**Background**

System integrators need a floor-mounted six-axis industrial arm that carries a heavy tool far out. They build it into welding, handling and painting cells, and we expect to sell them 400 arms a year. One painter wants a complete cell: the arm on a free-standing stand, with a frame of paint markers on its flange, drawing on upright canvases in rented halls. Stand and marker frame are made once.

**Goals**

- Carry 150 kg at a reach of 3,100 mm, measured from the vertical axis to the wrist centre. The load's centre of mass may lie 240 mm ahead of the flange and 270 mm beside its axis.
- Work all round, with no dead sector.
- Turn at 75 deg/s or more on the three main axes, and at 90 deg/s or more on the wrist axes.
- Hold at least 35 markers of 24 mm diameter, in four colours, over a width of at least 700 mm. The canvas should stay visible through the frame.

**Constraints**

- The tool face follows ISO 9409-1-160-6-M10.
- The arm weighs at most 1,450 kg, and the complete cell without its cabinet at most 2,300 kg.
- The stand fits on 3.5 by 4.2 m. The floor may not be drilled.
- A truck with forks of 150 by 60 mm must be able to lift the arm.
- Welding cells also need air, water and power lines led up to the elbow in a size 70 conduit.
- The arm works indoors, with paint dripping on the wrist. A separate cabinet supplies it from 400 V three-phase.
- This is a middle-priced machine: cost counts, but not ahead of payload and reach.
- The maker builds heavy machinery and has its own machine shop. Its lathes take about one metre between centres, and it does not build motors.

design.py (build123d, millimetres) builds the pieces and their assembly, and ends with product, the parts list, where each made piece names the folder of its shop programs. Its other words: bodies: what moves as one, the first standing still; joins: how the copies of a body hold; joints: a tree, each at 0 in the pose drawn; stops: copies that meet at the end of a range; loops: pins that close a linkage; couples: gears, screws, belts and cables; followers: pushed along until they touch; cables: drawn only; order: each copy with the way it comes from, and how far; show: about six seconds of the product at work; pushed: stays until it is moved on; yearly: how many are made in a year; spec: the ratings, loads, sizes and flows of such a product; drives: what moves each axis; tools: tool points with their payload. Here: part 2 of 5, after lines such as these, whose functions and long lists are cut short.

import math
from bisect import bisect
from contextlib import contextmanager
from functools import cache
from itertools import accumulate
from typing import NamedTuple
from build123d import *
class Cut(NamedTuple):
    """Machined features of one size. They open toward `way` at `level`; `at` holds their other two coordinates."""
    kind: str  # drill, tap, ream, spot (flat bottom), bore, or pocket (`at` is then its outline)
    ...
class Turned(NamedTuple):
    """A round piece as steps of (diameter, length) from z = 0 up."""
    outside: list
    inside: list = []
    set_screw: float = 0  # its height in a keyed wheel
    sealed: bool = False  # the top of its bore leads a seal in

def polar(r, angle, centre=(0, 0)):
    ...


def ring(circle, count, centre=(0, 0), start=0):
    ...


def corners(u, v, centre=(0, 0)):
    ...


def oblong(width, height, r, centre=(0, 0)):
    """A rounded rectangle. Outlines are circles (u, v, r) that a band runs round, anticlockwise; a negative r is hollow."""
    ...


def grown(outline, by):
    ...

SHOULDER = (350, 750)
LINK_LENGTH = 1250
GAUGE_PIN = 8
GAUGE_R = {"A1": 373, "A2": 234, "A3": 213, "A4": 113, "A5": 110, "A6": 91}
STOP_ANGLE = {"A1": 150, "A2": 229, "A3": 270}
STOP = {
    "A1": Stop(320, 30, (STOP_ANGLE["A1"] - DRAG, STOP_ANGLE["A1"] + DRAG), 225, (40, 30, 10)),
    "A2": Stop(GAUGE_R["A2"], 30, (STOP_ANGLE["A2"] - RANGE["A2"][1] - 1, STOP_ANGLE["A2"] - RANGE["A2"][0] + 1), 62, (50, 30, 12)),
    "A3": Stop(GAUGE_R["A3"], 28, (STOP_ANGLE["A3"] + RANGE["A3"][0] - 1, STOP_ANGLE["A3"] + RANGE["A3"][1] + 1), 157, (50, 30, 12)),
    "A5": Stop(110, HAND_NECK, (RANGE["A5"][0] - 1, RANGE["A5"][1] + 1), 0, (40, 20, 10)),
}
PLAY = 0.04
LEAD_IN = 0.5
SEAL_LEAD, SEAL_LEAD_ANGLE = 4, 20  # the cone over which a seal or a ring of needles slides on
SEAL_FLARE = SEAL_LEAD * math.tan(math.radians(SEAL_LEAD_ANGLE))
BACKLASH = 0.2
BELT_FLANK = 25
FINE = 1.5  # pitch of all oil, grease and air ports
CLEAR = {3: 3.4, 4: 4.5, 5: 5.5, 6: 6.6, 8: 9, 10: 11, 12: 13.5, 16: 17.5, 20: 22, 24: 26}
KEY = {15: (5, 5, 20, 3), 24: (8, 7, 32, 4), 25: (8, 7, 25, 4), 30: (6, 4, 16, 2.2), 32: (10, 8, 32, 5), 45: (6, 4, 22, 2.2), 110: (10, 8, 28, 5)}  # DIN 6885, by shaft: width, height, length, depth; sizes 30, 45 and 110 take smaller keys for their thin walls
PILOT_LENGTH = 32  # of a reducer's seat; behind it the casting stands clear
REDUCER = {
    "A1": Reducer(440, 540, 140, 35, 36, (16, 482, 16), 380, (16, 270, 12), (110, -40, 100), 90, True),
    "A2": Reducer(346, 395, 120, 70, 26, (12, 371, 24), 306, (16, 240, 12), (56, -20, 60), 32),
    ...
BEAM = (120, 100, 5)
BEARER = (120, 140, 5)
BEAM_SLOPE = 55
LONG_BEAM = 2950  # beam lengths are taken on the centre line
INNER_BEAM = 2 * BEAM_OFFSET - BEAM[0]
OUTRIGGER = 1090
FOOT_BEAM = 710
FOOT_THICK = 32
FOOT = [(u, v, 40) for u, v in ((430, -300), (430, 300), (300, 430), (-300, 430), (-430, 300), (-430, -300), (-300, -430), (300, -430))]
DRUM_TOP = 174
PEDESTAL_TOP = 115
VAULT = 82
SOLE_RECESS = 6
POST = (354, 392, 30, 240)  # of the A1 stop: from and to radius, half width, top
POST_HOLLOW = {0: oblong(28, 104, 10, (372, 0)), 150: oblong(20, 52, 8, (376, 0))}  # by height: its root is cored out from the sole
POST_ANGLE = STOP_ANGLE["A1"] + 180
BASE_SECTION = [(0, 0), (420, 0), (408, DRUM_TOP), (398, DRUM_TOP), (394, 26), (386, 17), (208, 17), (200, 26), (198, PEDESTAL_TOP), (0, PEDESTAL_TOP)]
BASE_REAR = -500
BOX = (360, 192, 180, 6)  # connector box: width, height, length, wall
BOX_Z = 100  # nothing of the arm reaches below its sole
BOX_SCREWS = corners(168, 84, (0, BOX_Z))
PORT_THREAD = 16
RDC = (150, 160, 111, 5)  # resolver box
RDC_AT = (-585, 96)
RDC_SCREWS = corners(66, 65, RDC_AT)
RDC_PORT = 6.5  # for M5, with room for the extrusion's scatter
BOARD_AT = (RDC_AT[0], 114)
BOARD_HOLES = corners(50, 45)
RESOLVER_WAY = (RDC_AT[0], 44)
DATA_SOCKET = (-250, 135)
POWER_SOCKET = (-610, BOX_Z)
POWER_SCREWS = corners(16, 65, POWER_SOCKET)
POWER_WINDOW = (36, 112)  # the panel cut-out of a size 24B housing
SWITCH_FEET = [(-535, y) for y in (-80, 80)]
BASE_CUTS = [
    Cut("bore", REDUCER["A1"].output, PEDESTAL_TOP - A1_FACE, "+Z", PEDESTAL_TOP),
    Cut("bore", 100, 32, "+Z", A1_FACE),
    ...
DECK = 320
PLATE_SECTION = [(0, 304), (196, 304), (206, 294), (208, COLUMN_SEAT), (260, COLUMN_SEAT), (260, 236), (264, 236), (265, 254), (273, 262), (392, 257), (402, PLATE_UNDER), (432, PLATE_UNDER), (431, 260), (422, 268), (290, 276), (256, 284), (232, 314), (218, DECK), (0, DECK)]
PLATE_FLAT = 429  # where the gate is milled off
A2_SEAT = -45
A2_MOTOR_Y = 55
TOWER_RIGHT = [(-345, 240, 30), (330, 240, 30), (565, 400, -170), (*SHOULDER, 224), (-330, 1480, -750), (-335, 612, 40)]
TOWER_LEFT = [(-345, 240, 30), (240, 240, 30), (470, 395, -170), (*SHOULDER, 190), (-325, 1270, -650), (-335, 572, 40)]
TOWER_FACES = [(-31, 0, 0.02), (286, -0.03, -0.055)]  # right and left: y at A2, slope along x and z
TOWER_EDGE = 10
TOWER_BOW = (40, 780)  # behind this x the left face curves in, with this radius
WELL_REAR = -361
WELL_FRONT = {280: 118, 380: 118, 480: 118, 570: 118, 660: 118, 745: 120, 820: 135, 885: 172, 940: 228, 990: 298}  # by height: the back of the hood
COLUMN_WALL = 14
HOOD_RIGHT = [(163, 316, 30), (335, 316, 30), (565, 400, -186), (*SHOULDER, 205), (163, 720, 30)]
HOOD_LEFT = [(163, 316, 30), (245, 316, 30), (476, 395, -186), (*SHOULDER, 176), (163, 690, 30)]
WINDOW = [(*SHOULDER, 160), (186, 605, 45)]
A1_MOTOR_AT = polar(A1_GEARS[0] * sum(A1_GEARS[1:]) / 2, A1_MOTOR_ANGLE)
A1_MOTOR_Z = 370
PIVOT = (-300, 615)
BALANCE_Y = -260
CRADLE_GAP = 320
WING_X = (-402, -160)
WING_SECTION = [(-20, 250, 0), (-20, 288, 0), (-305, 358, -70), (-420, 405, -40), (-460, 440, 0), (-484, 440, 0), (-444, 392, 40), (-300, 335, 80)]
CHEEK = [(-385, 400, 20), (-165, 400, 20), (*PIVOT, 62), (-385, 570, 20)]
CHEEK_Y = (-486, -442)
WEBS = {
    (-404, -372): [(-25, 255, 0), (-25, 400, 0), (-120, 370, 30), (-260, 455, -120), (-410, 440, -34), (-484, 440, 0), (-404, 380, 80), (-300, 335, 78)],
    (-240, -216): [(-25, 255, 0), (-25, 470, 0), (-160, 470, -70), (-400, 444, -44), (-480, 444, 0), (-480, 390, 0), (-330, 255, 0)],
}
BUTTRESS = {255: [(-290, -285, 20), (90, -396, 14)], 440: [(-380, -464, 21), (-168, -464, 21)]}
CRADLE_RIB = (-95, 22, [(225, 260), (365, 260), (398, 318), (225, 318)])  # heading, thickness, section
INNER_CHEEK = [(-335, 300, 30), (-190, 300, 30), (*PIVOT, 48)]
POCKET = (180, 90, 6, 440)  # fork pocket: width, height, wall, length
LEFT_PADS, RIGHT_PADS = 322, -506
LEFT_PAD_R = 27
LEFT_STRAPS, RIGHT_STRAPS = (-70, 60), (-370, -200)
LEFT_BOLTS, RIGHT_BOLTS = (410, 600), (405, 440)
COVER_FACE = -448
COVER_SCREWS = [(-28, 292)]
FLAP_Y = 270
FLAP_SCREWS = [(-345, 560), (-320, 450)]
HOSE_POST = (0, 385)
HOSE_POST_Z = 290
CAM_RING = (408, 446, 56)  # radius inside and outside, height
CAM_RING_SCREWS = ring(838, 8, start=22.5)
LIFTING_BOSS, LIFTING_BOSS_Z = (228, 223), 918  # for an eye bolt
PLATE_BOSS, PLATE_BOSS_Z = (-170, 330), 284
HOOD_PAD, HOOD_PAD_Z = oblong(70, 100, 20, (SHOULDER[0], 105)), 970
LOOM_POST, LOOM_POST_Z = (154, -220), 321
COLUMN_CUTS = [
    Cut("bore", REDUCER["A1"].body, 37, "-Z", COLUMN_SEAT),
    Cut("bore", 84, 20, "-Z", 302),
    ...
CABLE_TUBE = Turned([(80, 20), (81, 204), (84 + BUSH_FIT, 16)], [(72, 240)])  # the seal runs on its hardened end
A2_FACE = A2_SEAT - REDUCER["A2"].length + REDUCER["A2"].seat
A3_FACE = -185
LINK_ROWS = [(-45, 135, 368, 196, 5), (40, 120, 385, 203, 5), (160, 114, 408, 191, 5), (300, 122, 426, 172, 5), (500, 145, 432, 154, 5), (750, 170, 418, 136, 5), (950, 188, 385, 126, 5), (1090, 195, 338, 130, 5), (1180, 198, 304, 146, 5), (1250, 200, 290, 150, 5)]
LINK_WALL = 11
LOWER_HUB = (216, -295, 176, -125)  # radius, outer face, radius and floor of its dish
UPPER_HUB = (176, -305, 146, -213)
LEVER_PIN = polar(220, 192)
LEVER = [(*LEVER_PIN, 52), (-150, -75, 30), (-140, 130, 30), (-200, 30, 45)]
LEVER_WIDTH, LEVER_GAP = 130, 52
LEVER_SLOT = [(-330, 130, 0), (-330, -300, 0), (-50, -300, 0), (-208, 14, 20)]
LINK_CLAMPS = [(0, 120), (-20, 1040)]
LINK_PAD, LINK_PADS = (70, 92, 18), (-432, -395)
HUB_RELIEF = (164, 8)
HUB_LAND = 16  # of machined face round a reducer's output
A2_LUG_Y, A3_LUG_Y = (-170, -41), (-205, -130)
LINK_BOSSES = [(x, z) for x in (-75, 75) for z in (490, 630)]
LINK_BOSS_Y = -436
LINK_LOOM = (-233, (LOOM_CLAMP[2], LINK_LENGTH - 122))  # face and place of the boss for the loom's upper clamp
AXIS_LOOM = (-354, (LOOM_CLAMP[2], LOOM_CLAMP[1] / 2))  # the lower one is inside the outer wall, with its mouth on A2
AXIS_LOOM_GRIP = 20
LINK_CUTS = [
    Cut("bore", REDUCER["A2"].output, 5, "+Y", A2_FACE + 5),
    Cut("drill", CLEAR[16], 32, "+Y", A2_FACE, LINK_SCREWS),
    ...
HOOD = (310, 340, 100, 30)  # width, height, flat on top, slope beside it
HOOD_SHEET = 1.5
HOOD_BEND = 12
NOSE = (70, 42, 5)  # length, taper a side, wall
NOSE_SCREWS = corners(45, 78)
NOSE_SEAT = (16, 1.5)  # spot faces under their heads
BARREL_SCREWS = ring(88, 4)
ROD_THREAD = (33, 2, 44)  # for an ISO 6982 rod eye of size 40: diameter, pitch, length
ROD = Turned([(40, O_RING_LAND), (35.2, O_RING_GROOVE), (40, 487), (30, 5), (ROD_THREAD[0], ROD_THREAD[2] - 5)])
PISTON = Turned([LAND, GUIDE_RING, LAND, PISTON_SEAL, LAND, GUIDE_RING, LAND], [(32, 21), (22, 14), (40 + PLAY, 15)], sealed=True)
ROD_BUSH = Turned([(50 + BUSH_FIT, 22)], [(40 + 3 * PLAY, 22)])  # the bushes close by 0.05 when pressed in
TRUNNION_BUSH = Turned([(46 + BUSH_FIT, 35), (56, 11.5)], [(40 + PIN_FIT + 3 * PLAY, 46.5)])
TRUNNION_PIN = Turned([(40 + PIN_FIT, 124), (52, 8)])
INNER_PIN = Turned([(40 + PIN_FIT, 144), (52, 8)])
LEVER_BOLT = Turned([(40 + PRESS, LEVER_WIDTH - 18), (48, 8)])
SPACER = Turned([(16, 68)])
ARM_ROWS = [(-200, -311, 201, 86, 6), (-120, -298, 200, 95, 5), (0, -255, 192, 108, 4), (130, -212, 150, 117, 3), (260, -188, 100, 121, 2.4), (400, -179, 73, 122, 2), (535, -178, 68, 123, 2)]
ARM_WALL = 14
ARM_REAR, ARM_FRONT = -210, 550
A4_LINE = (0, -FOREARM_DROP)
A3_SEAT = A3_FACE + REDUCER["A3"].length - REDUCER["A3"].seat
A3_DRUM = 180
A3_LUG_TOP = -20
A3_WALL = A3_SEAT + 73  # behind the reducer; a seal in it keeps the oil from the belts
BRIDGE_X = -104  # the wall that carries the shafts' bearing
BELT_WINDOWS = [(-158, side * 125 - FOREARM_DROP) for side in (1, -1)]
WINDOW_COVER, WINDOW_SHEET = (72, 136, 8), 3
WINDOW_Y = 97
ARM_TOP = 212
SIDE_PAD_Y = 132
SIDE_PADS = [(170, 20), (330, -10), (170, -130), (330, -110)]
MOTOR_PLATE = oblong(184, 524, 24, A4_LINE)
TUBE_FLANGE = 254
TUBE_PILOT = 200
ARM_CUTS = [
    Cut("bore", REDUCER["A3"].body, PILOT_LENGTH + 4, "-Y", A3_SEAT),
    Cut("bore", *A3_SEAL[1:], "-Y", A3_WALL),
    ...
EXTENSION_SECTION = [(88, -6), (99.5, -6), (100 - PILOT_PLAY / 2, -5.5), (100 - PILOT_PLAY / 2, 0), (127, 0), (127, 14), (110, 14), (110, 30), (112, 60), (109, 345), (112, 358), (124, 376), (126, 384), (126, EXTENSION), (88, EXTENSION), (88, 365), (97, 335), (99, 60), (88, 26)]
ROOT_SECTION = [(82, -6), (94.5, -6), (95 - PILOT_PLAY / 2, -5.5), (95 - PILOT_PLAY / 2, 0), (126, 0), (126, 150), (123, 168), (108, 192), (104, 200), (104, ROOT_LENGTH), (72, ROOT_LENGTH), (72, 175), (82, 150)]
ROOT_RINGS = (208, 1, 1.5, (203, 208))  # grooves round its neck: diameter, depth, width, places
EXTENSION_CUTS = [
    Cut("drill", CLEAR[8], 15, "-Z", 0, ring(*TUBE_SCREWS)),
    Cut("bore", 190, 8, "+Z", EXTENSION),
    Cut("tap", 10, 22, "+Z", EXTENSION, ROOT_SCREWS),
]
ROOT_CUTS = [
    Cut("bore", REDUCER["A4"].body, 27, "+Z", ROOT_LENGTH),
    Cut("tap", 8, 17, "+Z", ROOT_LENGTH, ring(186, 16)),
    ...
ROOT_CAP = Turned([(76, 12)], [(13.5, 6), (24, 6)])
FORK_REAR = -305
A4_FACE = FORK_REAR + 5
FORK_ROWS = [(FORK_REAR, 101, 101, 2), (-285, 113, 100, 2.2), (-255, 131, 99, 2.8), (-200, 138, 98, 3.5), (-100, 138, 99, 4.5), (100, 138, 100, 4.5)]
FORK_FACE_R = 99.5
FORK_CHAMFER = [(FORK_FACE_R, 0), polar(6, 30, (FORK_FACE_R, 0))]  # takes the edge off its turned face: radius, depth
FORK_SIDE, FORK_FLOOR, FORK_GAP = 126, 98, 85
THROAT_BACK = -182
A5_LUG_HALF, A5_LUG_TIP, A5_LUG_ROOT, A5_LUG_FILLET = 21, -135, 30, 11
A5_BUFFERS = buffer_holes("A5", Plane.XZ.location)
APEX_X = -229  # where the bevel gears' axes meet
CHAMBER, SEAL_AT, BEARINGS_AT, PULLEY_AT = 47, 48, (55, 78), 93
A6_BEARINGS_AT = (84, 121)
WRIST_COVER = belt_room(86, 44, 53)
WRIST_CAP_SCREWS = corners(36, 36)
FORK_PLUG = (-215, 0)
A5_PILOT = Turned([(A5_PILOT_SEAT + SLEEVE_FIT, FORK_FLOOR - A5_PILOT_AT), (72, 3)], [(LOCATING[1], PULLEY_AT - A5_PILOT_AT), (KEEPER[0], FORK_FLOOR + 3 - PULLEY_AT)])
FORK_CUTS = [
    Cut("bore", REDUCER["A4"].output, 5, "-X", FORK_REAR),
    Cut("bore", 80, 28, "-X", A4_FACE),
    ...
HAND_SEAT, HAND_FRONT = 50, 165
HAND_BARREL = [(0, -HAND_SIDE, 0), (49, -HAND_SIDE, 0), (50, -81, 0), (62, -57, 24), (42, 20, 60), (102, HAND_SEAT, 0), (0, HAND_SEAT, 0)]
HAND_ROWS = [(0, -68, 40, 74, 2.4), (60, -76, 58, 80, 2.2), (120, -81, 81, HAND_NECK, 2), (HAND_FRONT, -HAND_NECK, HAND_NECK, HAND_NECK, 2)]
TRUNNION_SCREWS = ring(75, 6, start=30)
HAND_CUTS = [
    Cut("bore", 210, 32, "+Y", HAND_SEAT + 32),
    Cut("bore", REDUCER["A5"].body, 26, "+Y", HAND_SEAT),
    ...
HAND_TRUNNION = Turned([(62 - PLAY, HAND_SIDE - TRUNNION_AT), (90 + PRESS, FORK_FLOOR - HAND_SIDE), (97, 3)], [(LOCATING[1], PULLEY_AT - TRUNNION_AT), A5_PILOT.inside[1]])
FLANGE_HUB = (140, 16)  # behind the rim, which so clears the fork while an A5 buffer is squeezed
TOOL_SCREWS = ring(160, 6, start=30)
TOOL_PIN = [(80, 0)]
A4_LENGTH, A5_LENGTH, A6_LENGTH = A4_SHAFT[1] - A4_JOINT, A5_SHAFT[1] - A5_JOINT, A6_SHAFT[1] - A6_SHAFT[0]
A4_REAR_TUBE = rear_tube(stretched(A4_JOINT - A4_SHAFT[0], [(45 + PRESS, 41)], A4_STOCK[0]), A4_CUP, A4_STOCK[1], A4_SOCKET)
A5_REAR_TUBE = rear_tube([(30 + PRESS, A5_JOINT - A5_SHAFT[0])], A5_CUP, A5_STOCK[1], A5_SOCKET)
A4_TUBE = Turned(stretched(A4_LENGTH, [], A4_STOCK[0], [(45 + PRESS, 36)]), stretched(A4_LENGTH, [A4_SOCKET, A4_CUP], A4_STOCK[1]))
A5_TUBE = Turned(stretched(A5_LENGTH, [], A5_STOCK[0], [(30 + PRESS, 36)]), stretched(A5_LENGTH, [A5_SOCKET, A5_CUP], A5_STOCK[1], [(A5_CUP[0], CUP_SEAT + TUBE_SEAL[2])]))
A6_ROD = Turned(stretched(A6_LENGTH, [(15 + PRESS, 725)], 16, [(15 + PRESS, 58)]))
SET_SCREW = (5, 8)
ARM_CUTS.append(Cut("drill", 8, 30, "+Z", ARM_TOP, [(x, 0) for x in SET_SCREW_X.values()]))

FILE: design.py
SIDE_SHEET = 6
SIDE_SHELF_Z = -195
SIDE_TOP = 135
SHELF_DEPTH = 112
SHELF_CLAMP = (-10, 215)
VALVE_AT = (215, 85)
VALVE_SCREWS = [(VALVE_AT[0] + u, VALVE_AT[1]) for u in (-80, 80)]
MANIFOLD_AT = (270, -150)
MANIFOLD_SCREWS = [(MANIFOLD_AT[0] + u, MANIFOLD_AT[1]) for u in (-28, 28)]

# ---- Painting frame, in its own plane; z along the tool's axis from the flange
ADAPTER = Turned([(100 - PLAY, 6), (190, 14)], [(60, 20)])
STRUT = Turned([(20, 140)])
STRUTS = corners(40, 69)
TRIANGLE = [(0, 630), (-480, -270), (480, -270)]
OUTER_RAIL = [(-480, -590), (480, -590)]
RAIL_WIDTH = 56
RAIL_THICK = (12, 8)
MARKERS_A_RAIL = 10
STAY = (16, 20)
WASHER = (8.4, 16, 1.6)  # ISO 7089 M8
MARKER = (24, 18)  # barrel, neck
RAILS = [(TRIANGLE[k - 1], TRIANGLE[k]) for k in range(3)] + [OUTER_RAIL]
along_rail = lambda rail, k: tuple(a + (b - a) * k / (MARKERS_A_RAIL + 1) for a, b in zip(*rail))
MARKERS = [[along_rail(rail, k + 1) for k in range(MARKERS_A_RAIL)] for rail in RAILS]
POSTS = [[along_rail(rail, k) for k in (first, MARKERS_A_RAIL + 1 - first)] for rail, first in zip(RAILS, (3.6, 3.6, 3.7, 3.7))]  # three stand in line under each stay
STAYED = [POSTS[0][1], POSTS[1][0], *POSTS[2], *POSTS[3]]
STAY_SPAN = (OUTER_RAIL[0][1] - 12, round(STAYED[0][1]) + 12)
# Two bars between the stays stand on the struts, so that metal carries all four rails
CROSS_BAR = (2 * POSTS[3][1][0] - STAY[0], 30, STAY[1])
CROSS_BARS = [(0, y) for x, y in STRUTS if x > 0]
CROSS_BAR_SCREWS = (-8, 8)


# ================================================================ Modelling aids

WAY = {s + n: Vector(*(float(s + "1") * (n == m) for m in "XYZ")) for s in "+-" for n in "XYZ"}


def point(way, level, at=(0, 0)):
    """The point at `level` along an axis whose other two coordinates are `at`."""
    xyz = list(at[:2])
    xyz.insert("XYZ".index(way[-1]), level)
    return Vector(*xyz)


def on(way, level, at=(0, 0), turn=0):
    """A place whose z points along `way`."""
    return Plane(point(way, level, at), x_dir=(0, 1, 0) if way[1] == "X" else (1, 0, 0), z_dir=WAY[way]).location * Rot(0, 0, turn)


def band(outline, axis="Z", level=0):
    """The face inside an outline of circles, square to an axis."""
    return Face(Wire(band_edges(outline, axis, level)))


def band_edges(outline, axis="Z", level=0):
    circles = [(*c, 0)[:3] for c in outline]
    normals = [math.degrees(math.atan2(b[1] - a[1], b[0] - a[0]) - math.acos((a[2] - b[2]) / math.dist(a[:2], b[:2]))) for a, b in zip(circles, circles[1:] + circles[:1])]
    touch = lambda c, angle: point(axis, level, polar(c[2], angle, c))
    edges = []
    for k, c in enumerate(circles):
        before, after = normals[k - 1], normals[k]
        sweep = (after - before) % 360 if c[2] > 0 else -((before - after) % 360)
        if c[2]:
            edges.append(Edge.make_three_point_arc(touch(c, before), touch(c, before + sweep / 2), touch(c, after)))
        edges.append(Edge.make_line(touch(c, after), touch(circles[(k + 1) % len(circles)], after)))
    return edges


def slab(outline, axis, start, end, mode=Mode.ADD):
    """Extrudes an outline along an axis."""
    return extrude(band(outline, axis, start), end - start, dir=WAY["+" + axis], mode=mode)


def tapered(outline, axis, start, end, by, mode=Mode.ADD):
    """The same with draft: the outline grows `by` toward the end."""
    return loft([band(outline, axis, start), band(grown(outline, by), axis, end)], ruled=True, mode=mode)


def rounds(d, axis, start, end, at=((0, 0),), mode=Mode.ADD):
    """Cylinders along an axis."""
    return add([Solid.make_cylinder(d / 2, abs(end - start), Plane(on("+" + axis, min(start, end), p))) for p in at], mode=mode)


def bosses(d, axis, top, foot, at):
    """Cones with draft, `d` across at the top."""
    return add([Solid.make_cone(d / 2, d / 2 + abs(foot - top) / 40, abs(foot - top), Plane(on("-+"[foot > top] + axis, top, p))) for p in at])


def lathe(section, mode=Mode.ADD):
    """Revolves (radius, z) corners or circles about z."""
    return revolve(band(section, "Y"), Axis.Z, mode=mode)


def stepped(steps, side):
    """(radius, z) along steps, with a lead-in at each free edge; side is 1 outside and -1 in a bore."""
    line, z = [], 0
    for k, (d, length) in enumerate(steps):
        free = [not 0 <= j < len(steps) or side * (d - steps[j][0]) > 4 * LEAD_IN and not is_groove(steps, j, side) for j in (k - 1, k + 1)]
        line += [(d / 2 - side * LEAD_IN, z), (d / 2, z + LEAD_IN)] if free[0] else [(d / 2, z)]
        z += length
        line += [(d / 2, z - LEAD_IN), (d / 2 - side * LEAD_IN, z)] if free[1] else [(d / 2, z)]
    return line


def is_groove(steps, k, side=1):
    return 0 < k < len(steps) - 1 and all(side * (steps[j][0] - steps[k][0]) > 0 for j in (k - 1, k + 1))


def length_of(piece):
    return sum(length for _, length in piece.outside)


def seal_lead(d, top=0):
    """(radius, z) down the mouth of a bore that takes a seal."""
    return [(d / 2 + SEAL_FLARE, top), (d / 2, top - SEAL_LEAD)]


def taper_end(d, z, way):
    """Turns the lead-in cone on a shaft's end or shoulder at z, which faces up (1) or down (-1)."""
    lathe([(d / 2 - SEAL_FLARE, z), (d / 2 + SEAL_FLARE, z), (d / 2 + SEAL_FLARE, z - 2 * way * SEAL_LEAD)], Mode.SUBTRACT)


def turn(piece):
    """Revolves a Turned piece."""
    bore = stepped(piece.inside, -1)[::-1] or [(0, length_of(piece)), (0, 0)]
    if piece.sealed:
        bore[:2] = seal_lead(piece.inside[-1][0], length_of(piece))
    return lathe(stepped(piece.outside, 1) + bore)


def drilled(cut):
    """Diameter and full depth of the drilled hole, which a tap or reamer may follow."""
    if cut.kind == "tap":
        return round(cut.d - cut.pitch + 0.001, 1), cut.depth + cut.chip_room * cut.pitch
    return (cut.d - 0.3, cut.depth + 1) if cut.kind == "ream" else (cut.d, cut.depth)


def machine(cuts):
    """Takes holes, seats and pockets out of the part. Drilled holes end in the drill's point."""
    batches = []
    for cut in cuts:
        if cut.kind == "pocket":
            extrude(band(cut.at, cut.way, cut.level), cut.depth, dir=-WAY[cut.way], mode=Mode.SUBTRACT)
            continue
        r, (core, deep) = cut.d / 2, drilled(cut)
        side = [(r + LEAD_IN, 0), (r, -LEAD_IN), (r, -deep)] if cut.kind == "bore" else [(r, 0), (r, -deep)]
        if cut.sealed:
            side[:2] = seal_lead(cut.d)
        if cut.kind in ("tap", "ream"):
            r, sized = core / 2, cut.depth if cut.kind == "tap" else deep
            side[-1:] = dict.fromkeys([(cut.d / 2, -sized), (r, -sized), (r, -deep)])
        tip = r * math.tan(math.radians({"drill": 20, "tap": 20, "ream": 31}.get(cut.kind, 0)))
        tool = Solid.revolve(band([(0, 0), *side, (0, -deep - tip)], "Y"), 360, Axis.Z)
        for mouth in cut.mouths:
            hole = mouth * Rot(0, 0, 10) * tool
            box = hole.bounding_box().wrapped
            box.Enlarge(0.1)
            batch = next((batch for batch in batches if all(box.IsOut(other) for _, other in batch)), None)
            batches.append([(hole, box)]) if batch is None else batch.append((hole, box))
    for batch in batches:  # holes of one batch don't touch each other
        add([hole for hole, _ in batch], mode=Mode.SUBTRACT, clean=False)


def key_outline(shaft, z, length=0):
    width, length = KEY[shaft][0], length or KEY[shaft][2]
    return [(0, z + s * (length - width) / 2, width / 2) for s in (1, -1)]


def keyseat(shaft, z, length=0):
    return Cut("pocket", 0, KEY[shaft][3] + 1, "+X", shaft / 2 + 1, key_outline(shaft, z, length))


def keyway_top(shaft):
    return shaft / 2 - KEY[shaft][3] + KEY[shaft][1] + 0.2


def keyway(shaft, start, end):
    slab(corners(keyway_top(shaft) / 2, KEY[shaft][0] / 2, (keyway_top(shaft) / 2, 0)), "Z", start, end, Mode.SUBTRACT)


def keyed_bore(piece):
    """The keyway through a hub's last bore."""
    d, length = piece.inside[-1]
    keyway(round(d), length_of(piece) - length, length_of(piece))


def toothed(piece):
    """Where the largest step of a wheel begins and ends."""
    k = piece.outside.index(max(piece.outside))
    start = sum(length for _, length in piece.outside[:k])
    return start, start + piece.outside[k][1]


def fitted_key(shaft, z, length=0):
    floor = shaft / 2 - KEY[shaft][3]
    slab(key_outline(shaft, z, length), "X", floor, floor + KEY[shaft][1])


def tooth_gap(module, teeth, pressure=20, backlash=BACKLASH, top=1.2):
    """Corners of the gap between two involute teeth, on +x."""
    pitch = module * teeth / 2
    base, root = pitch * math.cos(math.radians(pressure)), pitch - 1.25 * module
    involute = lambda r: math.tan(a := math.acos(min(base / r, 1))) - a
    half = lambda r: math.degrees((math.pi * module / 2 + backlash) / (2 * pitch) + involute(r) - involute(pitch))
    radii = [root + k * (1.25 + top) * module / 5 for k in range(6)] if top > 0 else [root, (root + pitch) / 2, pitch]
    return [polar(r, -half(r)) for r in radii[::-1]] + [polar(r, half(r)) for r in radii]


def toothed_rim(gap, teeth):
    return [polar(math.hypot(u, v), math.degrees(math.atan2(v, u)) + k * 360 / teeth) for k in range(teeth) for u, v in gap]


def cut_teeth(gap, teeth, start, end):
    waste = Face(Wire.make_circle(math.hypot(*gap[0]) + 1), [Wire.make_polygon(toothed_rim(gap, teeth))])
    extrude(Pos(0, 0, start) * waste, end - start, dir=(0, 0, 1), mode=Mode.SUBTRACT, clean=False)


def belt_gap(belt):
    """Corners of a pulley's groove, on +x."""
    pitch, _, outside = belt
    floor, depth = pitch / 4, pitch / 4
    mouth = math.degrees(math.asin((floor + depth * math.tan(math.radians(BELT_FLANK))) / (outside / 2)))
    return [polar(outside / 2, -mouth), (outside / 2 - depth, -floor), (outside / 2 - depth, floor), polar(outside / 2, mouth)]


def set_screw_hole(piece):
    hub = piece.outside[bisect(list(accumulate(length for _, length in piece.outside)), piece.set_screw)][0]
    return Cut("tap", SET_SCREW[0], (hub - piece.inside[-1][0]) / 2 + 1, "+Y", hub / 2, [(0, piece.set_screw)])


def turn_pulley(piece, belt):
    """Turned from toothed bar."""
    turn(piece._replace(outside=[(d + 0.2 * (d == belt[2]), length) for d, length in piece.outside]))
    cut_teeth(belt_gap(belt), belt[1], *toothed(piece))
    keyed_bore(piece)
    machine([set_screw_hole(piece)])


def allowance(angle, radius, thickness):
    """Flat length of a bend, and its k factor."""
    k = 0.38 if radius <= thickness else 0.43 if radius <= 3 * thickness else 0.5
    return math.radians(abs(angle)) * (radius + k * thickness), k


def unfold(legs, angles, radius, thickness):
    """Flat length and bends of a section whose legs are taken to sharp corners on the blank's underside."""
    x, bends = legs[0], []
    for angle, leg in zip(angles, legs[1:]):
        back = (radius + thickness * (angle > 0)) * math.tan(math.radians(abs(angle)) / 2)
        length, _ = allowance(angle, radius, thickness)
        bends.append((x - back + length / 2, angle, radius))
        x += length + leg - 2 * back
    return x, bends


class Sheet(NamedTuple):
    flat: Face
    thickness: float
    bends: list = []


class Sawn(NamedTuple):
    """Box tube along x from 0; its ends are (mitre, bevel)."""
    section: tuple
    length: float
    start: tuple = (0, 0)
    end: tuple = (0, 0)


def saw_plane(x, angles):
    return Plane((x, 0, 0), z_dir=(1, *(-math.tan(math.radians(a)) for a in angles)), x_dir=(math.tan(math.radians(angles[0])), 1, 0))


def saw(tube):
    width, height, wall = tube.section[:3]
    outline = oblong(width, height, 2 * wall)
    slab(outline, "X", -width, tube.length + width)
    slab(grown(outline, -wall), "X", -width, tube.length + width, Mode.SUBTRACT)
    split(bisect_by=saw_plane(0, tube.start), keep=Keep.TOP)
    split(bisect_by=saw_plane(tube.length, tube.end), keep=Keep.BOTTOM)


def fold(flat, thickness, bends):
    """Folds a flat blank about lines along y. Bends are (x, angle, radius), x rising; a positive angle folds up."""
    blank = Solid.extrude(flat, (0, 0, thickness))
    between = lambda a, b: (blank & Solid.make_box(b - a, 4000, thickness + 2, Plane((a, -2000, -1)))).solids()
    place, start, parts = Location(), -2000, []
    for x, angle, radius in bends:
        length, _ = allowance(angle, radius, thickness)
        leg = between(start, x - length / 2)[0]
        centre = Vector(x - length / 2, 0, thickness + radius if angle > 0 else -radius)
        parts += [place * leg, place * Solid.revolve(leg.faces().sort_by(Axis.X)[-1], abs(angle), Axis(centre, (0, -angle, 0)))]
        place, start = place * Pos(centre) * Rot(0, -angle, 0) * Pos(-centre) * Pos(-length, 0, 0), x + length / 2
    add(parts + [place * leg for leg in between(start, 2000)])


def blank(outline, *holes, windows=()):
    """A flat blank with round holes (diameter, places) and windows."""
    inner = [Wire.make_circle(d / 2, Plane((*p, 0))) for d, places in holes for p in places]
    return Face(band(outline).outer_wire(), inner + [band(w).outer_wire() for w in windows])


def section(x, y0, y1, half, n, draft=1.5):
    """A superellipse across x, y0 to y1 wide and `half` to each side of the parting z = 0, with draft."""
    y, width, edges = (y0 + y1) / 2, (y1 - y0) / 2, []
    lean = math.tan(math.radians(draft)) * half
    turns = [k * math.pi / 400 for k in range(401)]
    rise = [abs(math.sin(t)) ** (2 / n) if 0 < k < 400 else 0 for k, t in enumerate(turns)]
    for high in (half, -half):
        fine = [Vector(x, y + (width - lean * r) * math.copysign(abs(math.cos(t)) ** (2 / n), math.cos(t)), high * r) for t, r in zip(turns, rise)]
        run = [0, *accumulate((b - a).length for a, b in zip(fine, fine[1:]))]
        spots = [(bisect(run, s := run[-1] * k / 12) - 1, s) for k in range(1, 12)]
        points = [fine[0], *(fine[i] + (fine[i + 1] - fine[i]) * ((s - run[i]) / (run[i + 1] - run[i])) for i, s in spots), fine[-1]]
        ways = [Vector(0, -lean, way * high).normalized() * (run[-1] / 12) for way in (1, -1)]
        edges.append(Edge.make_spline(points, ways, parameters=list(range(13)), scale=False))
    return Wire(edges)


def flowing(rows, wall=0, at=Plane.XY, count=16):
    """A smooth body through rows (x, y0, y1, half, n), eased to even steps; with a wall, the room inside it."""
    rows = [(x, y0 + wall, y1 - wall, half - wall, n) for x, y0, y1, half, n in rows]
    steps = [math.hypot(b[0] - a[0], max(abs(v - u) for u, v in zip(a[1:4], b[1:4]))) for a, b in zip(rows, rows[1:])]
    rates = [[(v - u) / h for u, v in zip(a, b)] for a, b, h in zip(rows, rows[1:], steps)]
    slopes = [rates[0], *([2 * p * q / (p + q) if p * q > 0 else 0 for p, q in zip(a, b)] for a, b in zip(rates, rates[1:])), rates[-1]]
    wires = []
    for i in range(count):
        s, k = i * sum(steps) / (count - 1), 0
        while k < len(steps) - 1 and s > steps[k]:
            s, k = s - steps[k], k + 1
        t, h = s / steps[k], steps[k]
        wires.append(at * section(*((1 + 2 * t) * (1 - t) ** 2 * a + t * (1 - t) ** 2 * h * p + t * t * (3 - 2 * t) * b + t * t * (t - 1) * h * q for a, b, p, q in zip(rows[k], rows[k + 1], slopes[k], slopes[k + 1]))))
    return Solid.make_loft(wires)


def barrel_end(rows):
    """Closes the last row as a barrel about y."""
    x, y0, y1, r, n = rows[-1]
    return rows[:-1] + [(x - r + r * math.sin(math.radians(a)), y0, y1, r * math.cos(math.radians(a)), n) for a in range(0, 85, 7)]


# ================================================================ Castings
# Ribs, pads and bosses meet the walls without foundry fillets

def gauge_lug(axis, angle, centre=(0, 0)):
    """The outline of an ear for the setting pin."""
    return [(*polar(GAUGE_R[axis] - back, angle, centre), r) for back, r in ((0, 10), (35, 20))]


def buffer_lugs(axis, thick, root=0, centre=(0, 0)):
    """Outlines of the two lugs behind an axis' buffers; they reach `root` further toward the axis."""
    r, half, ends, _, (d, high, _) = STOP[axis]
    face = [(r - d / 2 - 2 - root, half + high), (r + d / 2 + 2, half + high)]
    spots = [(math.hypot(u, v), math.degrees(math.atan2(v, u))) for u, v in face]
    spots += [(reach, angle + math.degrees(thick / r)) for reach, angle in spots[::-1]]
    return [[polar(reach, end + side * angle, centre) for reach, angle in spots[::side]] for end, side in zip(ends, (-1, 1))]


def stop_lug(axis, inner, flare=0, centre=(0, 0)):
    """Outline of the link arm's lug, from the radius `inner` outward."""
    r, half, _, _, (d, _, _) = STOP[axis]
    spots = [(inner + 3, half - 3 + flare), (r + d / 2 - 1, half - 3)]
    return [(*polar(math.hypot(u, v), STOP_ANGLE[axis] + side * math.degrees(math.atan2(v, u)), centre), 3) for side in (-1, 1) for u, v in spots[::-side]]


def post_hollow(more=0):
    return Rot(0, 0, POST_ANGLE) * Solid.make_loft([band(grown(outline, more), "Z", z).outer_wire() for z, outline in POST_HOLLOW.items()], True)


@cache
def base_casting():
    with BuildPart() as base:
        tapered(FOOT, "Z", 0, FOOT_THICK, -1.5)
        rounds(800, "Z", 0, FOOT_THICK, mode=Mode.SUBTRACT)
        lathe(BASE_SECTION)
        # Rear wall for the connector box, its two webs, and the roof of the cable tunnel
        loft([band(corners(t / 2, w, (BASE_REAR + t / 2, 0)), "Z", z) for z, t, w in ((0, 34, 186), (BOX_Z + BOX[1] / 2, 27, 181))])
        for y in (-170, 170):
            tapered(oblong(136, 22, 6, (-415, y)), "Z", 10, DRUM_TOP - 6, -4)
        tapered(oblong(320, 150, 10, (-330, 0)), "Z", 10, VAULT + 12, -5)
        with PolarLocations(0, 6, 30):
            add(Solid.make_loft([band(corners(104, half, (297, 0)), "Z", z).outer_wire() for z, half in ((12, 8), (PEDESTAL_TOP - 12, 5))]))  # ribs
        inner, outer, half, top = POST
        with Locations(Rot(0, 0, POST_ANGLE)):
            for rows in (((12, inner - 14, outer + 12, 2.5 * half), (DRUM_TOP - 4, inner - 6, outer + 10, 1.5 * half)), ((DRUM_TOP - 6, inner - 2, outer + 2, half + 2), (top, inner, outer, half))):
                add(Solid.make_loft([band(oblong(b - a, 2 * w, 5, ((a + b) / 2, 0)), "Z", z).outer_wire() for z, a, b, w in rows]))
        add(post_hollow(), mode=Mode.SUBTRACT)
        # Vault under the pedestal and tunnel to the rear
        lathe([(0, 0), (386, 0), (380, SOLE_RECESS), (182, SOLE_RECESS), (178, VAULT - 10), (168, VAULT), (0, VAULT)], Mode.SUBTRACT)
        tapered(oblong(420, 116, 10, (-330, 0)), "Z", 0, VAULT - 4, -5, Mode.SUBTRACT)
    return base.part


def tower_face(side, x, z, inset=0, bowed=False):
    """y of the column's right (0) or left (1) face."""
    y, along, rise = TOWER_FACES[side]
    bow = max(min(x - TOWER_BOW[0], 0) ** 2 / (2 * TOWER_BOW[1]) - 3, 0) if bowed and side else 0
    return y + along * (x - SHOULDER[0]) + rise * (z - SHOULDER[1]) - bow + (-inset if side else inset)


def tower_bow():
    """What the curve of the left face takes off the rear corner."""
    wires = []
    for z in (200, 1000):
        a, b, c = (Vector(x, tower_face(1, x, z, bowed=True) + 3 * (x == TOWER_BOW[0]), z) for x in (TOWER_BOW[0], -200, -420))
        far = Vector(c.X, 400, z)
        wires.append(Wire([Edge.make_three_point_arc(a, b, c), Edge.make_line(c, far), Edge.make_line(far, a)]))
    return Solid.make_loft(wires, True)


@cache
def tower_body():
    """The body between the two side outlines, rounded along both faces."""
    rounding = [(0, 1), (0.13, 0.5), (0.5, 0.13), (1, 0)]  # inward, and below the face
    faces = []
    for side, (outline, steps) in enumerate(((TOWER_RIGHT, rounding[::-1]), (TOWER_LEFT, rounding))):
        _, along, rise = TOWER_FACES[side]
        for inward, below in steps:
            plane = Plane((0, tower_face(side, 0, 0, below * TOWER_EDGE), 0), x_dir=(1, along, 0), z_dir=(along, -1, rise))
            faces.append(plane * band(grown(outline, -inward * TOWER_EDGE)))
    with BuildPart() as tower:
        loft(faces, ruled=True)
        add(tower_bow(), mode=Mode.SUBTRACT)
    return tower.part


def well_outline(z, front, r=30):
    wall = lambda x, side, r: (x, tower_face(side, x, z, COLUMN_WALL + r, True), r)
    return [wall(WELL_REAR + r, 0, r), wall(front - r, 0, r), wall(front - r, 1, r), wall(-110, 1, 4 * r), wall(WELL_REAR + r, 1, r)]


@cache
def column_rooms():
    """The well of the A1 motor, the hood of the A2 motor, and the cable ways from them."""
    with BuildPart() as hood:
        loft([band(HOOD_RIGHT, "Y", -20), band(HOOD_LEFT, "Y", 262)], ruled=True)
        slab(oblong(100, 300, 30, (130, 690)), "Y", -10, 30)
        rounds(424, "Y", -60, A2_MOTOR_Y - 12, [SHOULDER], Mode.SUBTRACT)
        rounds(256, "Y", 0, A2_MOTOR_Y, [SHOULDER], Mode.SUBTRACT)
        slab(WINDOW, "Y", 200, 340)
    with BuildPart() as rooms:
        loft([band(well_outline(z, front), "Z", z) for z, front in WELL_FRONT.items()])
        add(hood.part)
        lathe([(0, 270), (262, 270), (222, DECK), (0, DECK)], Mode.SUBTRACT)
        slab(oblong(196, 196, 24, A1_MOTOR_AT), "Z", 280, A1_MOTOR_Z, Mode.SUBTRACT)
        slab(oblong(168, 168, 62, A1_MOTOR_AT), "Z", 298, A1_MOTOR_Z - 24)
        rounds(REDUCER["A2"].body + 20, "Y", A2_SEAT + PILOT_LENGTH, A2_MOTOR_Y - 27, [SHOULDER])
        slab(oblong(130, 120, 30, (0, DECK + 61)), "Y", -60, 20)
        slab(oblong(90, 90, 30, (150, 440)), "X", 90, 160)
        slab(oblong(110, 80, 30, (70, 365)), "X", -390, -330)
    return rooms.part


@cache
def column_casting():
    with BuildPart() as cradle:
        slab(WING_SECTION, "X", *WING_X)
        slab(CHEEK, "Y", *CHEEK_Y)
        slab(INNER_CHEEK, "Y", -56, -28)
        for span, outline in WEBS.items():
            slab(outline, "X", *span)
        loft([band(outline, "Z", z) for z, outline in BUTTRESS.items()], ruled=True)
        heading, thick, outline = CRADLE_RIB
        extrude(Rot(0, 0, heading) * band(outline, "Y"), thick / 2, both=True)
    with BuildPart() as column:
        add(tower_body())
        add(cradle.part)
        lathe([(0, 190), (700, 190), (700, 263), (222, 263), (222, 308), (0, 308)], Mode.SUBTRACT)
        lathe(PLATE_SECTION)
        slab(corners(100, 10, (0, PLATE_FLAT + 10)), "Z", 200, 300, Mode.SUBTRACT)
        rounds(404, "Y", A2_SEAT, -15, [SHOULDER])
        for outline in buffer_lugs("A1", 60):
            slab(outline, "Z", STOP["A1"].level - 22, 264)
        # Pads for the fork pockets, the covers, the conduit and the loom
        for x in LEFT_STRAPS:
            slab([(x, z, LEFT_PAD_R) for z in LEFT_BOLTS], "Y", 285, LEFT_PADS)
        for x in RIGHT_STRAPS:
            slab([(x, z, 22) for z in RIGHT_BOLTS], "Y", -470, RIGHT_PADS)
        rounds(24, "Y", 225, FLAP_Y, FLAP_SCREWS)
        rounds(24, "X", WELL_REAR - 4, COVER_FACE, COVER_SCREWS)
        tapered(oblong(96, 50, 14, HOSE_POST), "Z", 260, HOSE_POST_Z, -2)
        bosses(30, "Z", LOOM_POST_Z, 270, [LOOM_POST])
        bosses(50, "Z", PLATE_BOSS_Z, 266, [PLATE_BOSS])
        bosses(44, "Z", LIFTING_BOSS_Z, 850, [LIFTING_BOSS])
        tapered(HOOD_PAD, "Z", HOOD_PAD_Z, 945, 6)
        add(column_rooms(), mode=Mode.SUBTRACT)
        for outline in buffer_lugs("A2", 85, centre=SHOULDER):  # each runs out into the tower
            slab(outline, "Y", -STOP["A2"].level - 26, -10)
            inward = (Vector(*SHOULDER) - band(outline).center()).normalized() * 30
            loft([band(outline, "Y", -10), band([(u + inward.X, v + inward.Y) for u, v in outline], "Y", 40)])
        # Trunnion bosses of the counterbalance
        rounds(84, "Y", 0, BALANCE_Y + CRADLE_GAP / 2, [PIVOT])
        rounds(84, "Y", -500, BALANCE_Y - CRADLE_GAP / 2, [PIVOT])
    return column.part


LINK_PLANE = Plane((0, 0, 0), x_dir=(0, 0, 1), z_dir=(1, 0, 0))


def link_hub(hub, face, z, output):
    r, outer, _, _ = hub
    land, relief = output / 2 + HUB_LAND, HUB_RELIEF[0] / 2
    outline = [(0, outer, 0), (r - 22, outer + 22, 22), (r - 8, face - 7, 8), (land + 1, face + 1, 0), (land, face + 5, 0), (relief, face + 5, 0), (relief - 2, face - HUB_RELIEF[1], 0), (0, face - HUB_RELIEF[1], 0)]
    return on("+Y", 0, (0, z), 90) * Solid.revolve(band(outline, "Y"), 360, Axis.Z)


@cache
def link_shank():
    return flowing(LINK_ROWS, at=LINK_PLANE)


@cache
def link_skin():
    with BuildPart() as lever:
        slab(LEVER, "Y", BALANCE_Y - LEVER_WIDTH / 2, BALANCE_Y + LEVER_WIDTH / 2)
        fillet(lever.edges().filter_by(Axis.Y, reverse=True), 14)
    with BuildPart() as link:
        add(link_shank())
        add([link_hub(LOWER_HUB, A2_FACE, 0, REDUCER["A2"].output), link_hub(UPPER_HUB, A3_FACE, LINK_LENGTH, REDUCER["A3"].output)])
        add(lever.part)
        # Stop lugs on their roots, the ear for the setting pin, pads for the conduit clamps
        slab(stop_lug("A2", 205), "Y", *A2_LUG_Y)
        slab(stop_lug("A2", 172, 55), "Y", A2_LUG_Y[0], A2_FACE - 1)
        slab(stop_lug("A3", 187, 0, (0, LINK_LENGTH)), "Y", *A3_LUG_Y)
        slab(stop_lug("A3", 150, 30, (0, LINK_LENGTH)), "Y", A3_LUG_Y[0], A3_FACE - 3)
        slab(gauge_lug("A3", 0, (0, LINK_LENGTH)), "Y", A3_FACE - 27, A3_FACE - 5)
        bosses(26, "Y", LINK_BOSS_Y, LINK_BOSS_Y + 30, LINK_BOSSES)
        for at, y in zip(LINK_CLAMPS, LINK_PADS):
            slab(oblong(*LINK_PAD, at), "Y", y, y + 65)
        rounds(28, "Y", LINK_LOOM[0], LINK_LOOM[0] + 25, [LINK_LOOM[1]])
    return link.part


@cache
def link_room():
    with BuildPart() as room:
        add(flowing([(-60, *LINK_ROWS[0][1:]), *LINK_ROWS[1:-1]], LINK_WALL, LINK_PLANE))
        for (r, outer, dish, floor), z, out in ((LOWER_HUB, 0, 6), (UPPER_HUB, LINK_LENGTH, 70)):
            rounds(2 * dish, "Y", floor + 5, outer - out, [(0, z)])
            rounds(2 * r + 110 * bool(z), "Y", 0, floor, [(0, z)], Mode.SUBTRACT)
        rounds(100, "Y", BALANCE_Y - 62, BALANCE_Y + 62, [LEVER_PIN], Mode.SUBTRACT)
        rounds(28, "Y", LINK_LOOM[0], LOWER_HUB[3], [LINK_LOOM[1]], Mode.SUBTRACT)
        rounds(28, "Y", AXIS_LOOM[0], AXIS_LOOM[0] - AXIS_LOOM_GRIP, [AXIS_LOOM[1]], Mode.SUBTRACT)
    return room.part


@cache
def link_casting():
    with BuildPart() as link:
        add(link_skin())
        add(link_room(), mode=Mode.SUBTRACT)
        slab(LEVER_SLOT, "Y", BALANCE_Y - LEVER_GAP / 2, BALANCE_Y + LEVER_GAP / 2, Mode.SUBTRACT)
    return link.part


def arm_body(wall=0):
    return flowing(ARM_ROWS, wall, Plane.XZ)


def arm_lugs():
    return buffer_lugs("A3", 80, 26)

@cache
def arm_skin():
    with BuildPart() as lugs:
        for outline in arm_lugs():
            slab(outline, "Y", A3_FACE + 1, A3_LUG_TOP)
        rounds(2 * A3_DRUM + 12, "Y", A3_FACE, A3_SEAT + 10, mode=Mode.SUBTRACT)
    with BuildPart() as arm:
        add(arm_body())
        slab(MOTOR_PLATE, "X", ARM_REAR, ARM_REAR + 26)
        rounds(TUBE_FLANGE, "X", ARM_FRONT - 30, ARM_FRONT, [A4_LINE])
        add(on("+Y", 0) * Solid.revolve(band([(0, A3_SEAT, 0), (A3_DRUM - 8, A3_SEAT + 8, 8), (A3_DRUM + 4, -30, 0), (120, 0, 0), (0, 0, 0)], "Y"), 360, Axis.Z))
        add(lugs.part)
        bosses(30, "Y", SIDE_PAD_Y, 40, SIDE_PADS)
        for at in BELT_WINDOWS:
            slab(grown(oblong(*WINDOW_COVER, at), 1), "Y", 70, WINDOW_Y)
        slab(oblong(180, 104, 16, (-60, 0)), "Z", 160, ARM_TOP)
        rounds(REDUCER["A3"].body + 10, "Y", A3_SEAT + PILOT_LENGTH, A3_WALL, mode=Mode.SUBTRACT)
    return arm.part


@cache
def arm_room():
    with BuildPart() as room:
        add(arm_body(ARM_WALL))
        slab(corners(400, 400), "X", ARM_REAR + 26, ARM_FRONT - 30, Mode.INTERSECT)
        slab(oblong(118, 450, 40, A4_LINE), "X", ARM_REAR - 10, ARM_REAR + 40)
        rounds(TUBE_PILOT - 12, "X", ARM_FRONT - 40, ARM_FRONT + 10, [A4_LINE])
        # Walls behind the A3 motor and reducer, and the bearing bridge
        slab(oblong(240, 240, 36), "Y", 28, 150, Mode.SUBTRACT)
        rounds(2 * A3_DRUM - 20, "Y", -150, -42, mode=Mode.SUBTRACT)
        slab(corners(150, 62, A4_LINE), "X", BRIDGE_X - 3, BRIDGE_X + 24, Mode.SUBTRACT)
    return room.part


@cache
def arm_casting():
    with BuildPart() as arm:
        add(arm_skin())
        add(arm_room(), mode=Mode.SUBTRACT)
    return arm.part


def a5_lug_room():
    """Outline of the room round the fork's lug, whose two seats lie parallel to the swivel housing's neck at the stops."""
    r, half, (_, end), _, (_, high, _) = STOP["A5"]
    seat, reach = half + high, r + A5_LUG_HALF
    ridge = -seat / math.sin(math.radians(end))
    side = [polar(math.hypot(reach, seat), end + math.degrees(math.atan2(seat, reach))), (THROAT_BACK, A5_LUG_ROOT), (THROAT_BACK, 120), (ridge + 10, 120)]
    return side[::-1] + [(ridge, 0)] + [(x, -z) for x, z in side]


@cache
def fork_casting():
    with BuildPart() as chamber:  # for the mitre gears
        slab(oblong(2 * CHAMBER, 150, 30), "X", APEX_X - 44, APEX_X + 38)
        for side in (1, -1):
            rounds(36, "Z", 60 * side, 100 * side, [FORK_PLUG], Mode.SUBTRACT)
    with BuildPart() as fork:
        add(flowing(barrel_end([(x, -w, w, h, n) for x, w, h, n in FORK_ROWS]), count=28))
        slab([(0, 0, 70), *WRIST_COVER[1:]], "Y", -150, 150)  # pads for the belt covers
        slab(corners(400, 200), "Y", -FORK_SIDE, FORK_SIDE, Mode.INTERSECT)
        slab(gauge_lug("A4", 90), "X", A4_FACE, A4_FACE + 18)
        slab(a5_lug_room(), "Y", -A5_LUG_HALF - A5_LUG_FILLET, A5_LUG_HALF + A5_LUG_FILLET, Mode.SUBTRACT)
        add(chamber.part, mode=Mode.SUBTRACT)
    return fork.part


@cache
def hand_casting():
    with BuildPart() as chamber:  # for the mitre gears
        slab(oblong(126, 140, 58, (-7, 0)), "Y", -CHAMBER, 30)
        slab(oblong(76, 60, 20, (38 - CHAMBER, 0)), "X", 20, A6_BEARINGS_AT[0] - 1)
    with BuildPart() as hand:
        revolve(band(HAND_BARREL), Axis.Y)
        add(flowing(HAND_ROWS, count=8))
        slab(gauge_lug("A5", 180), "Y", HAND_SEAT - 20, HAND_SEAT - 2)
        slab(gauge_lug("A6", 90), "X", HAND_FRONT - 23, HAND_FRONT - 5)
        add(chamber.part, mode=Mode.SUBTRACT)
    return hand.part


@cache
def make_base():
    with BuildPart() as base:
        add(base_casting())
        machine(BASE_CUTS)
    return base.part


@cache
def make_column():
    with BuildPart() as column:
        add(column_casting())
        machine(COLUMN_CUTS)
    return column.part


@cache
def make_link_arm():
    with BuildPart() as link:
        add(link_casting())
        machine(LINK_CUTS)
    return link.part


@cache
def make_arm_housing():
    with BuildPart() as arm:
        add(arm_casting())
        machine(ARM_CUTS)
    return arm.part


@cache
def make_arm_extension():
    with BuildPart() as extension:
        lathe(EXTENSION_SECTION)
        machine(EXTENSION_CUTS)
    return extension.part


@cache
def make_wrist_root():
    with BuildPart() as root:
        lathe(ROOT_SECTION)
        d, depth, width, places = ROOT_RINGS
        for z in places:
            lathe(corners(depth, width / 2, (d / 2, z + width / 2)), Mode.SUBTRACT)
        machine(ROOT_CUTS)
    return root.part


@cache
def make_wrist_fork():
    with BuildPart() as fork:
        add(fork_casting())
        with BuildSketch(Plane.XZ):
            Polygon(*[(FORK_REAR + depth, r) for r, depth in (*FORK_CHAMFER, (FORK_CHAMFER[1][0], -1), (FORK_FACE_R, -1))], align=None)
        revolve(axis=Axis.X, mode=Mode.SUBTRACT)
        machine(FORK_CUTS + A5_BUFFERS)
    return fork.part


@cache
def make_swivel_housing():
    with BuildPart() as hand:
        add(hand_casting())
        machine(HAND_CUTS)
    return hand.part


def hood_outline(inset=0):
    """The counterbalance hood's eight-sided section."""
    width, height, top, slope = HOOD
    r, a = HOOD_BEND + HOOD_SHEET, math.radians(slope)
    ridge = (top / 2 - (r + inset) * math.tan(a / 2), height / 2 - r - inset)
    eave = (width / 2 - r - inset, ridge[1] - (width / 2 - r - inset - ridge[0]) * math.tan(a))
    half = [eave, ridge, (-ridge[0], ridge[1]), (-eave[0], eave[1])]
    return [(s * u, s * v, r) for s in (1, -1) for u, v in half]


NOSE_CUTS = [Cut("spot", *NOSE_SEAT, "+Z", NOSE[0], NOSE_SCREWS), Cut("drill", CLEAR[8], NOSE[2] + 1, "+Z", NOSE[0], NOSE_SCREWS)]


@cache
def nose_casting():
    length, taper, wall = NOSE
    with BuildPart() as nose:
        loft([band(hood_outline()), band(hood_outline(taper), "Z", length)], ruled=True)
        loft([band(grown(hood_outline(), -wall - 1)), band(grown(hood_outline(taper * (1 - wall / length)), -wall - 1), "Z", length - wall)], ruled=True, mode=Mode.SUBTRACT)
        lathe([(0, 0), (48, 0), (44, length), (0, length)], Mode.SUBTRACT)
    return nose.part


@cache
def make_hood_nose():
    with BuildPart() as nose:
        add(nose_casting())
        machine(NOSE_CUTS)
    return nose.part


# ================================================================ Sawn pieces

SLOPED = (0, -BEAM_SLOPE)
TUBES = {
    "Long beam": Sawn(BEAM, LONG_BEAM, (0, BEAM_SLOPE), SLOPED),
    "Inner beam": Sawn(BEAM, INNER_BEAM),
    "Outrigger": Sawn(BEAM, OUTRIGGER, end=SLOPED),
    "Left foot beam": Sawn(BEAM, FOOT_BEAM, (45, 0), SLOPED),
    "Right foot beam": Sawn(BEAM, FOOT_BEAM, (-45, 0), SLOPED),
    "Bearer": Sawn(BEARER, INNER_BEAM),
    "Fork pocket": Sawn(POCKET, POCKET[3]),
}


@cache
def make_long_beam():
    with BuildPart() as beam:
        saw(TUBES["Long beam"])
    return beam.part


@cache
def make_inner_beam():
    with BuildPart() as beam:
        saw(TUBES["Inner beam"])
    return beam.part


@cache
def make_outrigger():
    with BuildPart() as outrigger:
        saw(TUBES["Outrigger"])
    return outrigger.part


@cache
def make_left_foot_beam():
    with BuildPart() as beam:
        saw(TUBES["Left foot beam"])
    return beam.part


@cache
def make_right_foot_beam():
    with BuildPart() as beam:
        saw(TUBES["Right foot beam"])
    return beam.part


@cache
def make_bearer():
    with BuildPart() as bearer:
        saw(TUBES["Bearer"])
    return bearer.part


@cache
def make_fork_pocket():
    with BuildPart() as pocket:
        saw(TUBES["Fork pocket"])
    return pocket.part


def box_hollow(box, boss):
    """The inside of an extruded box, with a boss for a screw in each corner."""
    u, v = box[0] / 2 - box[3], box[1] / 2 - box[3]
    corner = [(u - 3, v - boss[1] - 3, 3), (u - boss[0] + 5, v - boss[1] + 5, -5), (u - boss[0] - 3, v - 3, 3)]
    half = corner + [(-a, b, r) for a, b, r in corner[::-1]]
    return half + [(-a, -b, r) for a, b, r in half]


def centred(places, centre):
    return [(u - centre[0], v - centre[1]) for u, v in places]


# Both boxes are extruded along z. The connector box's x is the robot's y, and its y points down
BOX_PROFILE = blank(oblong(*BOX[:2], 5), (CLEAR[8], centred(BOX_SCREWS, (0, BOX_Z))), windows=[box_hollow(BOX, (15, 15))])
RDC_PROFILE = blank(oblong(*RDC[:2], 6), (RDC_PORT, centred(RDC_SCREWS, RDC_AT)), windows=[box_hollow(RDC, (11, 17))])
on_box_side = lambda places: [(BOX_Z - z, BASE_REAR - x) for x, z in places]
BOX_CUTS = [
    Cut("pocket", 0, BOX[3] + 1, "+X", BOX[0] / 2, oblong(*POWER_WINDOW[::-1], 4.5, *on_box_side([POWER_SOCKET]))),
    Cut("tap", 4, BOX[3], "+X", BOX[0] / 2, on_box_side(POWER_SCREWS)),
    Cut("spot", 30, BOX[3] + 1, "-X", -BOX[0] / 2, on_box_side([RESOLVER_WAY])),
    Cut("tap", 5, BOX[3], "-X", -BOX[0] / 2, on_box_side(RDC_SCREWS)),
    Cut("tap", 3, BOX[3], "-X", -BOX[0] / 2, on_box_side([(BOARD_AT[0] + u, BOARD_AT[1] + v) for u, v in BOARD_HOLES])),
    Cut("tap", 6, BOX[3], "-Y", -BOX[1] / 2, [(y, BASE_REAR - x) for x, y in SWITCH_FEET]),
]
RDC_CUTS = [Cut("drill", PORT_THREAD + 0.5, RDC[3] + 1, "-X", -RDC[0] / 2, [(DATA_SOCKET[1] - RDC_AT[1], -BOX[0] / 2 - DATA_SOCKET[0])])]


@cache
def make_connector_box():
    with BuildPart() as box:
        extrude(BOX_PROFILE, BOX[2], dir=(0, 0, 1))
        machine(BOX_CUTS)
    return box.part


@cache
def make_resolver_box():
    with BuildPart() as box:
        extrude(RDC_PROFILE, RDC[2], dir=(0, 0, 1))
        machine(RDC_CUTS)
    return box.part


def cam_ring_section():
    """Four grooves for cams; the land above them carries the range sensor's targets."""
    inner, outer, high = CAM_RING
    grooves = [p for z in (7, 19, 31, 43) for p in ((outer, z), (outer - 5, z), (outer - 5, z + 5), (outer, z + 5))]
    return [(inner, 0), (outer, 0), *grooves, (outer, high), (inner, high)]


BAR_END_SCREWS = [(y + u, 0) for _, y in CROSS_BARS for u in CROSS_BAR_SCREWS]
STAY_CUTS = [Cut("drill", CLEAR[8], STAY[1], "+Z", STAY[1] / 2, [(0, y) for x, y in STAYED if x > 0]), Cut("drill", CLEAR[6], STAY[0], "+X", STAY[0] / 2, BAR_END_SCREWS)]
CROSS_BAR_CUTS = [
    Cut("drill", CLEAR[8], STAY[1], "+Z", STAY[1] / 2, [(x, 0) for x, y in STRUTS if y > 0]),
    Cut("tap", 8, STAY[1], "+Z", STAY[1] / 2),
    *[Cut("tap", 6, 16, way, side * CROSS_BAR[0] / 2, [(u, 0) for u in CROSS_BAR_SCREWS]) for way, side in (("+X", 1), ("-X", -1))],
]
TARGET_CUTS = [Cut("tap", 4, 10, way, WAY[way].X * CAM_RING[1], [(0, CAM_RING[2] - 4)]) for way in ("-X", "+X")]  # A1 at 0 and at 180
CAM_RING_CUTS = [Cut("drill", CLEAR[8], CAM_RING[2], "+Z", CAM_RING[2], CAM_RING_SCREWS)] + TARGET_CUTS


@cache
def make_rail_stay():
    with BuildPart() as stay:
        slab(corners(STAY[0] / 2, STAY[1] / 2), "Y", *STAY_SPAN)
        machine(STAY_CUTS)
    return stay.part


@cache
def make_cross_bar():
    with BuildPart() as bar:
        Box(*CROSS_BAR)
        machine(CROSS_BAR_CUTS)
    return bar.part


@cache
def make_cam_ring():
    with BuildPart() as hoop:
        lathe(cam_ring_section())
        machine(CAM_RING_CUTS)
    return hoop.part


def both_ends(piece_length, thread, depth):
    return [Cut("tap", thread, depth, "-Z", 0), Cut("tap", thread, depth, "+Z", piece_length)]


def puller_thread(pin):
    return Cut("tap", 20, 30, "+Z", length_of(pin))


def grease_way(pin):
    """From a nipple in the head to the middle of the bush; its thread also takes the puller."""
    length, outlet = length_of(pin), 20
    return [Cut("tap", 16, 24, "+Z", length, fine=FINE), Cut("drill", 10, length - outlet + 3, "+Z", length), Cut("drill", 4, 17, "+X", 20.5, [(0, outlet)])]


ROD_CUTS = [Cut("tap", 20, 36, "-Z", 0)]
SPACER_CUTS = both_ends(length_of(SPACER), 8, 20)
STRUT_CUTS = both_ends(length_of(STRUT), 8, 20)


@cache
def make_piston_rod():
    with BuildPart() as rod:
        turn(ROD)
        taper_end(ROD.outside[0][0], length_of(ROD) - ROD_THREAD[2], 1)
        machine(ROD_CUTS)
    return rod.part


# Keys (shaft, place, length if not the usual one) lie so far from a shaft's start
REAR_KEYS = {"A4": (45, 13), "A5": (30, 13, 22), "A6": (15, 12)}
FRONT_KEYS = {"A4": (45, A4_LENGTH - 18), "A5": (30, A5_LENGTH - 10), "A6": (15, A6_LENGTH - 12)}


@cache
def make_a4_drive_tube():
    with BuildPart() as tube:
        turn(A4_TUBE)
        machine([keyseat(*FRONT_KEYS["A4"])])
    return tube.part


@cache
def make_a4_rear_tube():
    with BuildPart() as tube:
        turn(A4_REAR_TUBE)
        machine([keyseat(*REAR_KEYS["A4"])])
    return tube.part


@cache
def make_a5_drive_tube():
    with BuildPart() as tube:
        turn(A5_TUBE)
        machine([keyseat(*FRONT_KEYS["A5"])])
    return tube.part


@cache
def make_a5_rear_tube():
    with BuildPart() as tube:
        turn(A5_REAR_TUBE)
        taper_end(A5_REAR_TUBE.outside[0][0], 0, -1)
        machine([keyseat(*REAR_KEYS["A5"])])
    return tube.part


@cache
def make_a6_drive_shaft():
    (seat, rear), (stock, middle), _ = A6_ROD.outside
    with BuildPart() as shaft:
        rounds(seat, "Z", 0, A6_LENGTH)
        rounds(stock, "Z", rear, rear + middle)
        taper_end(seat, 0, -1)
        taper_end(seat, A6_LENGTH, 1)
        machine([keyseat(*keys["A6"]) for keys in (REAR_KEYS, FRONT_KEYS)])
    return shaft.part


# ================================================================ Turned pieces

CROSS_KEYS = [(15, 16), (25, 94)]
A5_INPUT_KEYS = [(25, 18), (25, 81)]
A6_INPUT_KEYS = [(15, 16), (15, 144)]
QUILL_KEYS = [(32, 20), (32, 88)]
BARREL_CUTS = [Cut("tap", 4, 10, "-Z", 0, BARREL_SCREWS)]
WRIST_CAP_CUTS = [Cut("drill", CLEAR[6], 9, "+Z", 8, WRIST_CAP_SCREWS)]
TRUNNION_CUTS = [Cut(kind, d, depth, "+Z", length_of(HAND_TRUNNION), TRUNNION_SCREWS) for kind, d, depth in (("drill", CLEAR[6], 18), ("spot", 11, 7))]
FLANGE_CUTS = [Cut("drill", CLEAR[8], 14, "+Z", 17, ring(*REDUCER["A6"].output_screws[1:])), Cut("tap", 10, 18, "+Z", 34, TOOL_SCREWS), Cut("ream", 10, 12, "+Z", 34, TOOL_PIN), Cut("ream", GAUGE_PIN, 12, "-Z", FLANGE_HUB[1], [(-GAUGE_R["A6"], 0)])]
ADAPTER_CUTS = [Cut("drill", CLEAR[10], 15, "-Z", 6, TOOL_SCREWS), Cut("drill", CLEAR[8], 15, "-Z", 6, STRUTS), Cut("spot", 15, 9, "-Z", 6, STRUTS), Cut("drill", 10.1, 15, "-Z", 6, TOOL_PIN)]


@cache
def make_cable_tube():
    with BuildPart() as tube:
        turn(CABLE_TUBE)
    return tube.part


@cache
def make_piston():
    with BuildPart() as piston:
        turn(PISTON)
    return piston.part


@cache
def make_a5_pilot_sleeve():
    with BuildPart() as sleeve:
        turn(A5_PILOT)
    return sleeve.part


@cache
def make_rod_bush():
    with BuildPart() as bush:
        turn(ROD_BUSH)
    return bush.part


@cache
def make_trunnion_bush():
    with BuildPart() as bush:
        turn(TRUNNION_BUSH)
    return bush.part


@cache
def make_outer_trunnion_pin():
    with BuildPart() as pin:
        turn(TRUNNION_PIN)
        machine(grease_way(TRUNNION_PIN))
    return pin.part


@cache
def make_inner_trunnion_pin():
    with BuildPart() as pin:
        turn(INNER_PIN)
        machine(grease_way(INNER_PIN))
    return pin.part


@cache
def make_rod_eye_pin():
    with BuildPart() as pin:
        turn(LEVER_BOLT)
        machine([puller_thread(LEVER_BOLT)])
    return pin.part


@cache
def make_root_cap():
    with BuildPart() as cap:
        turn(ROOT_CAP)
    return cap.part
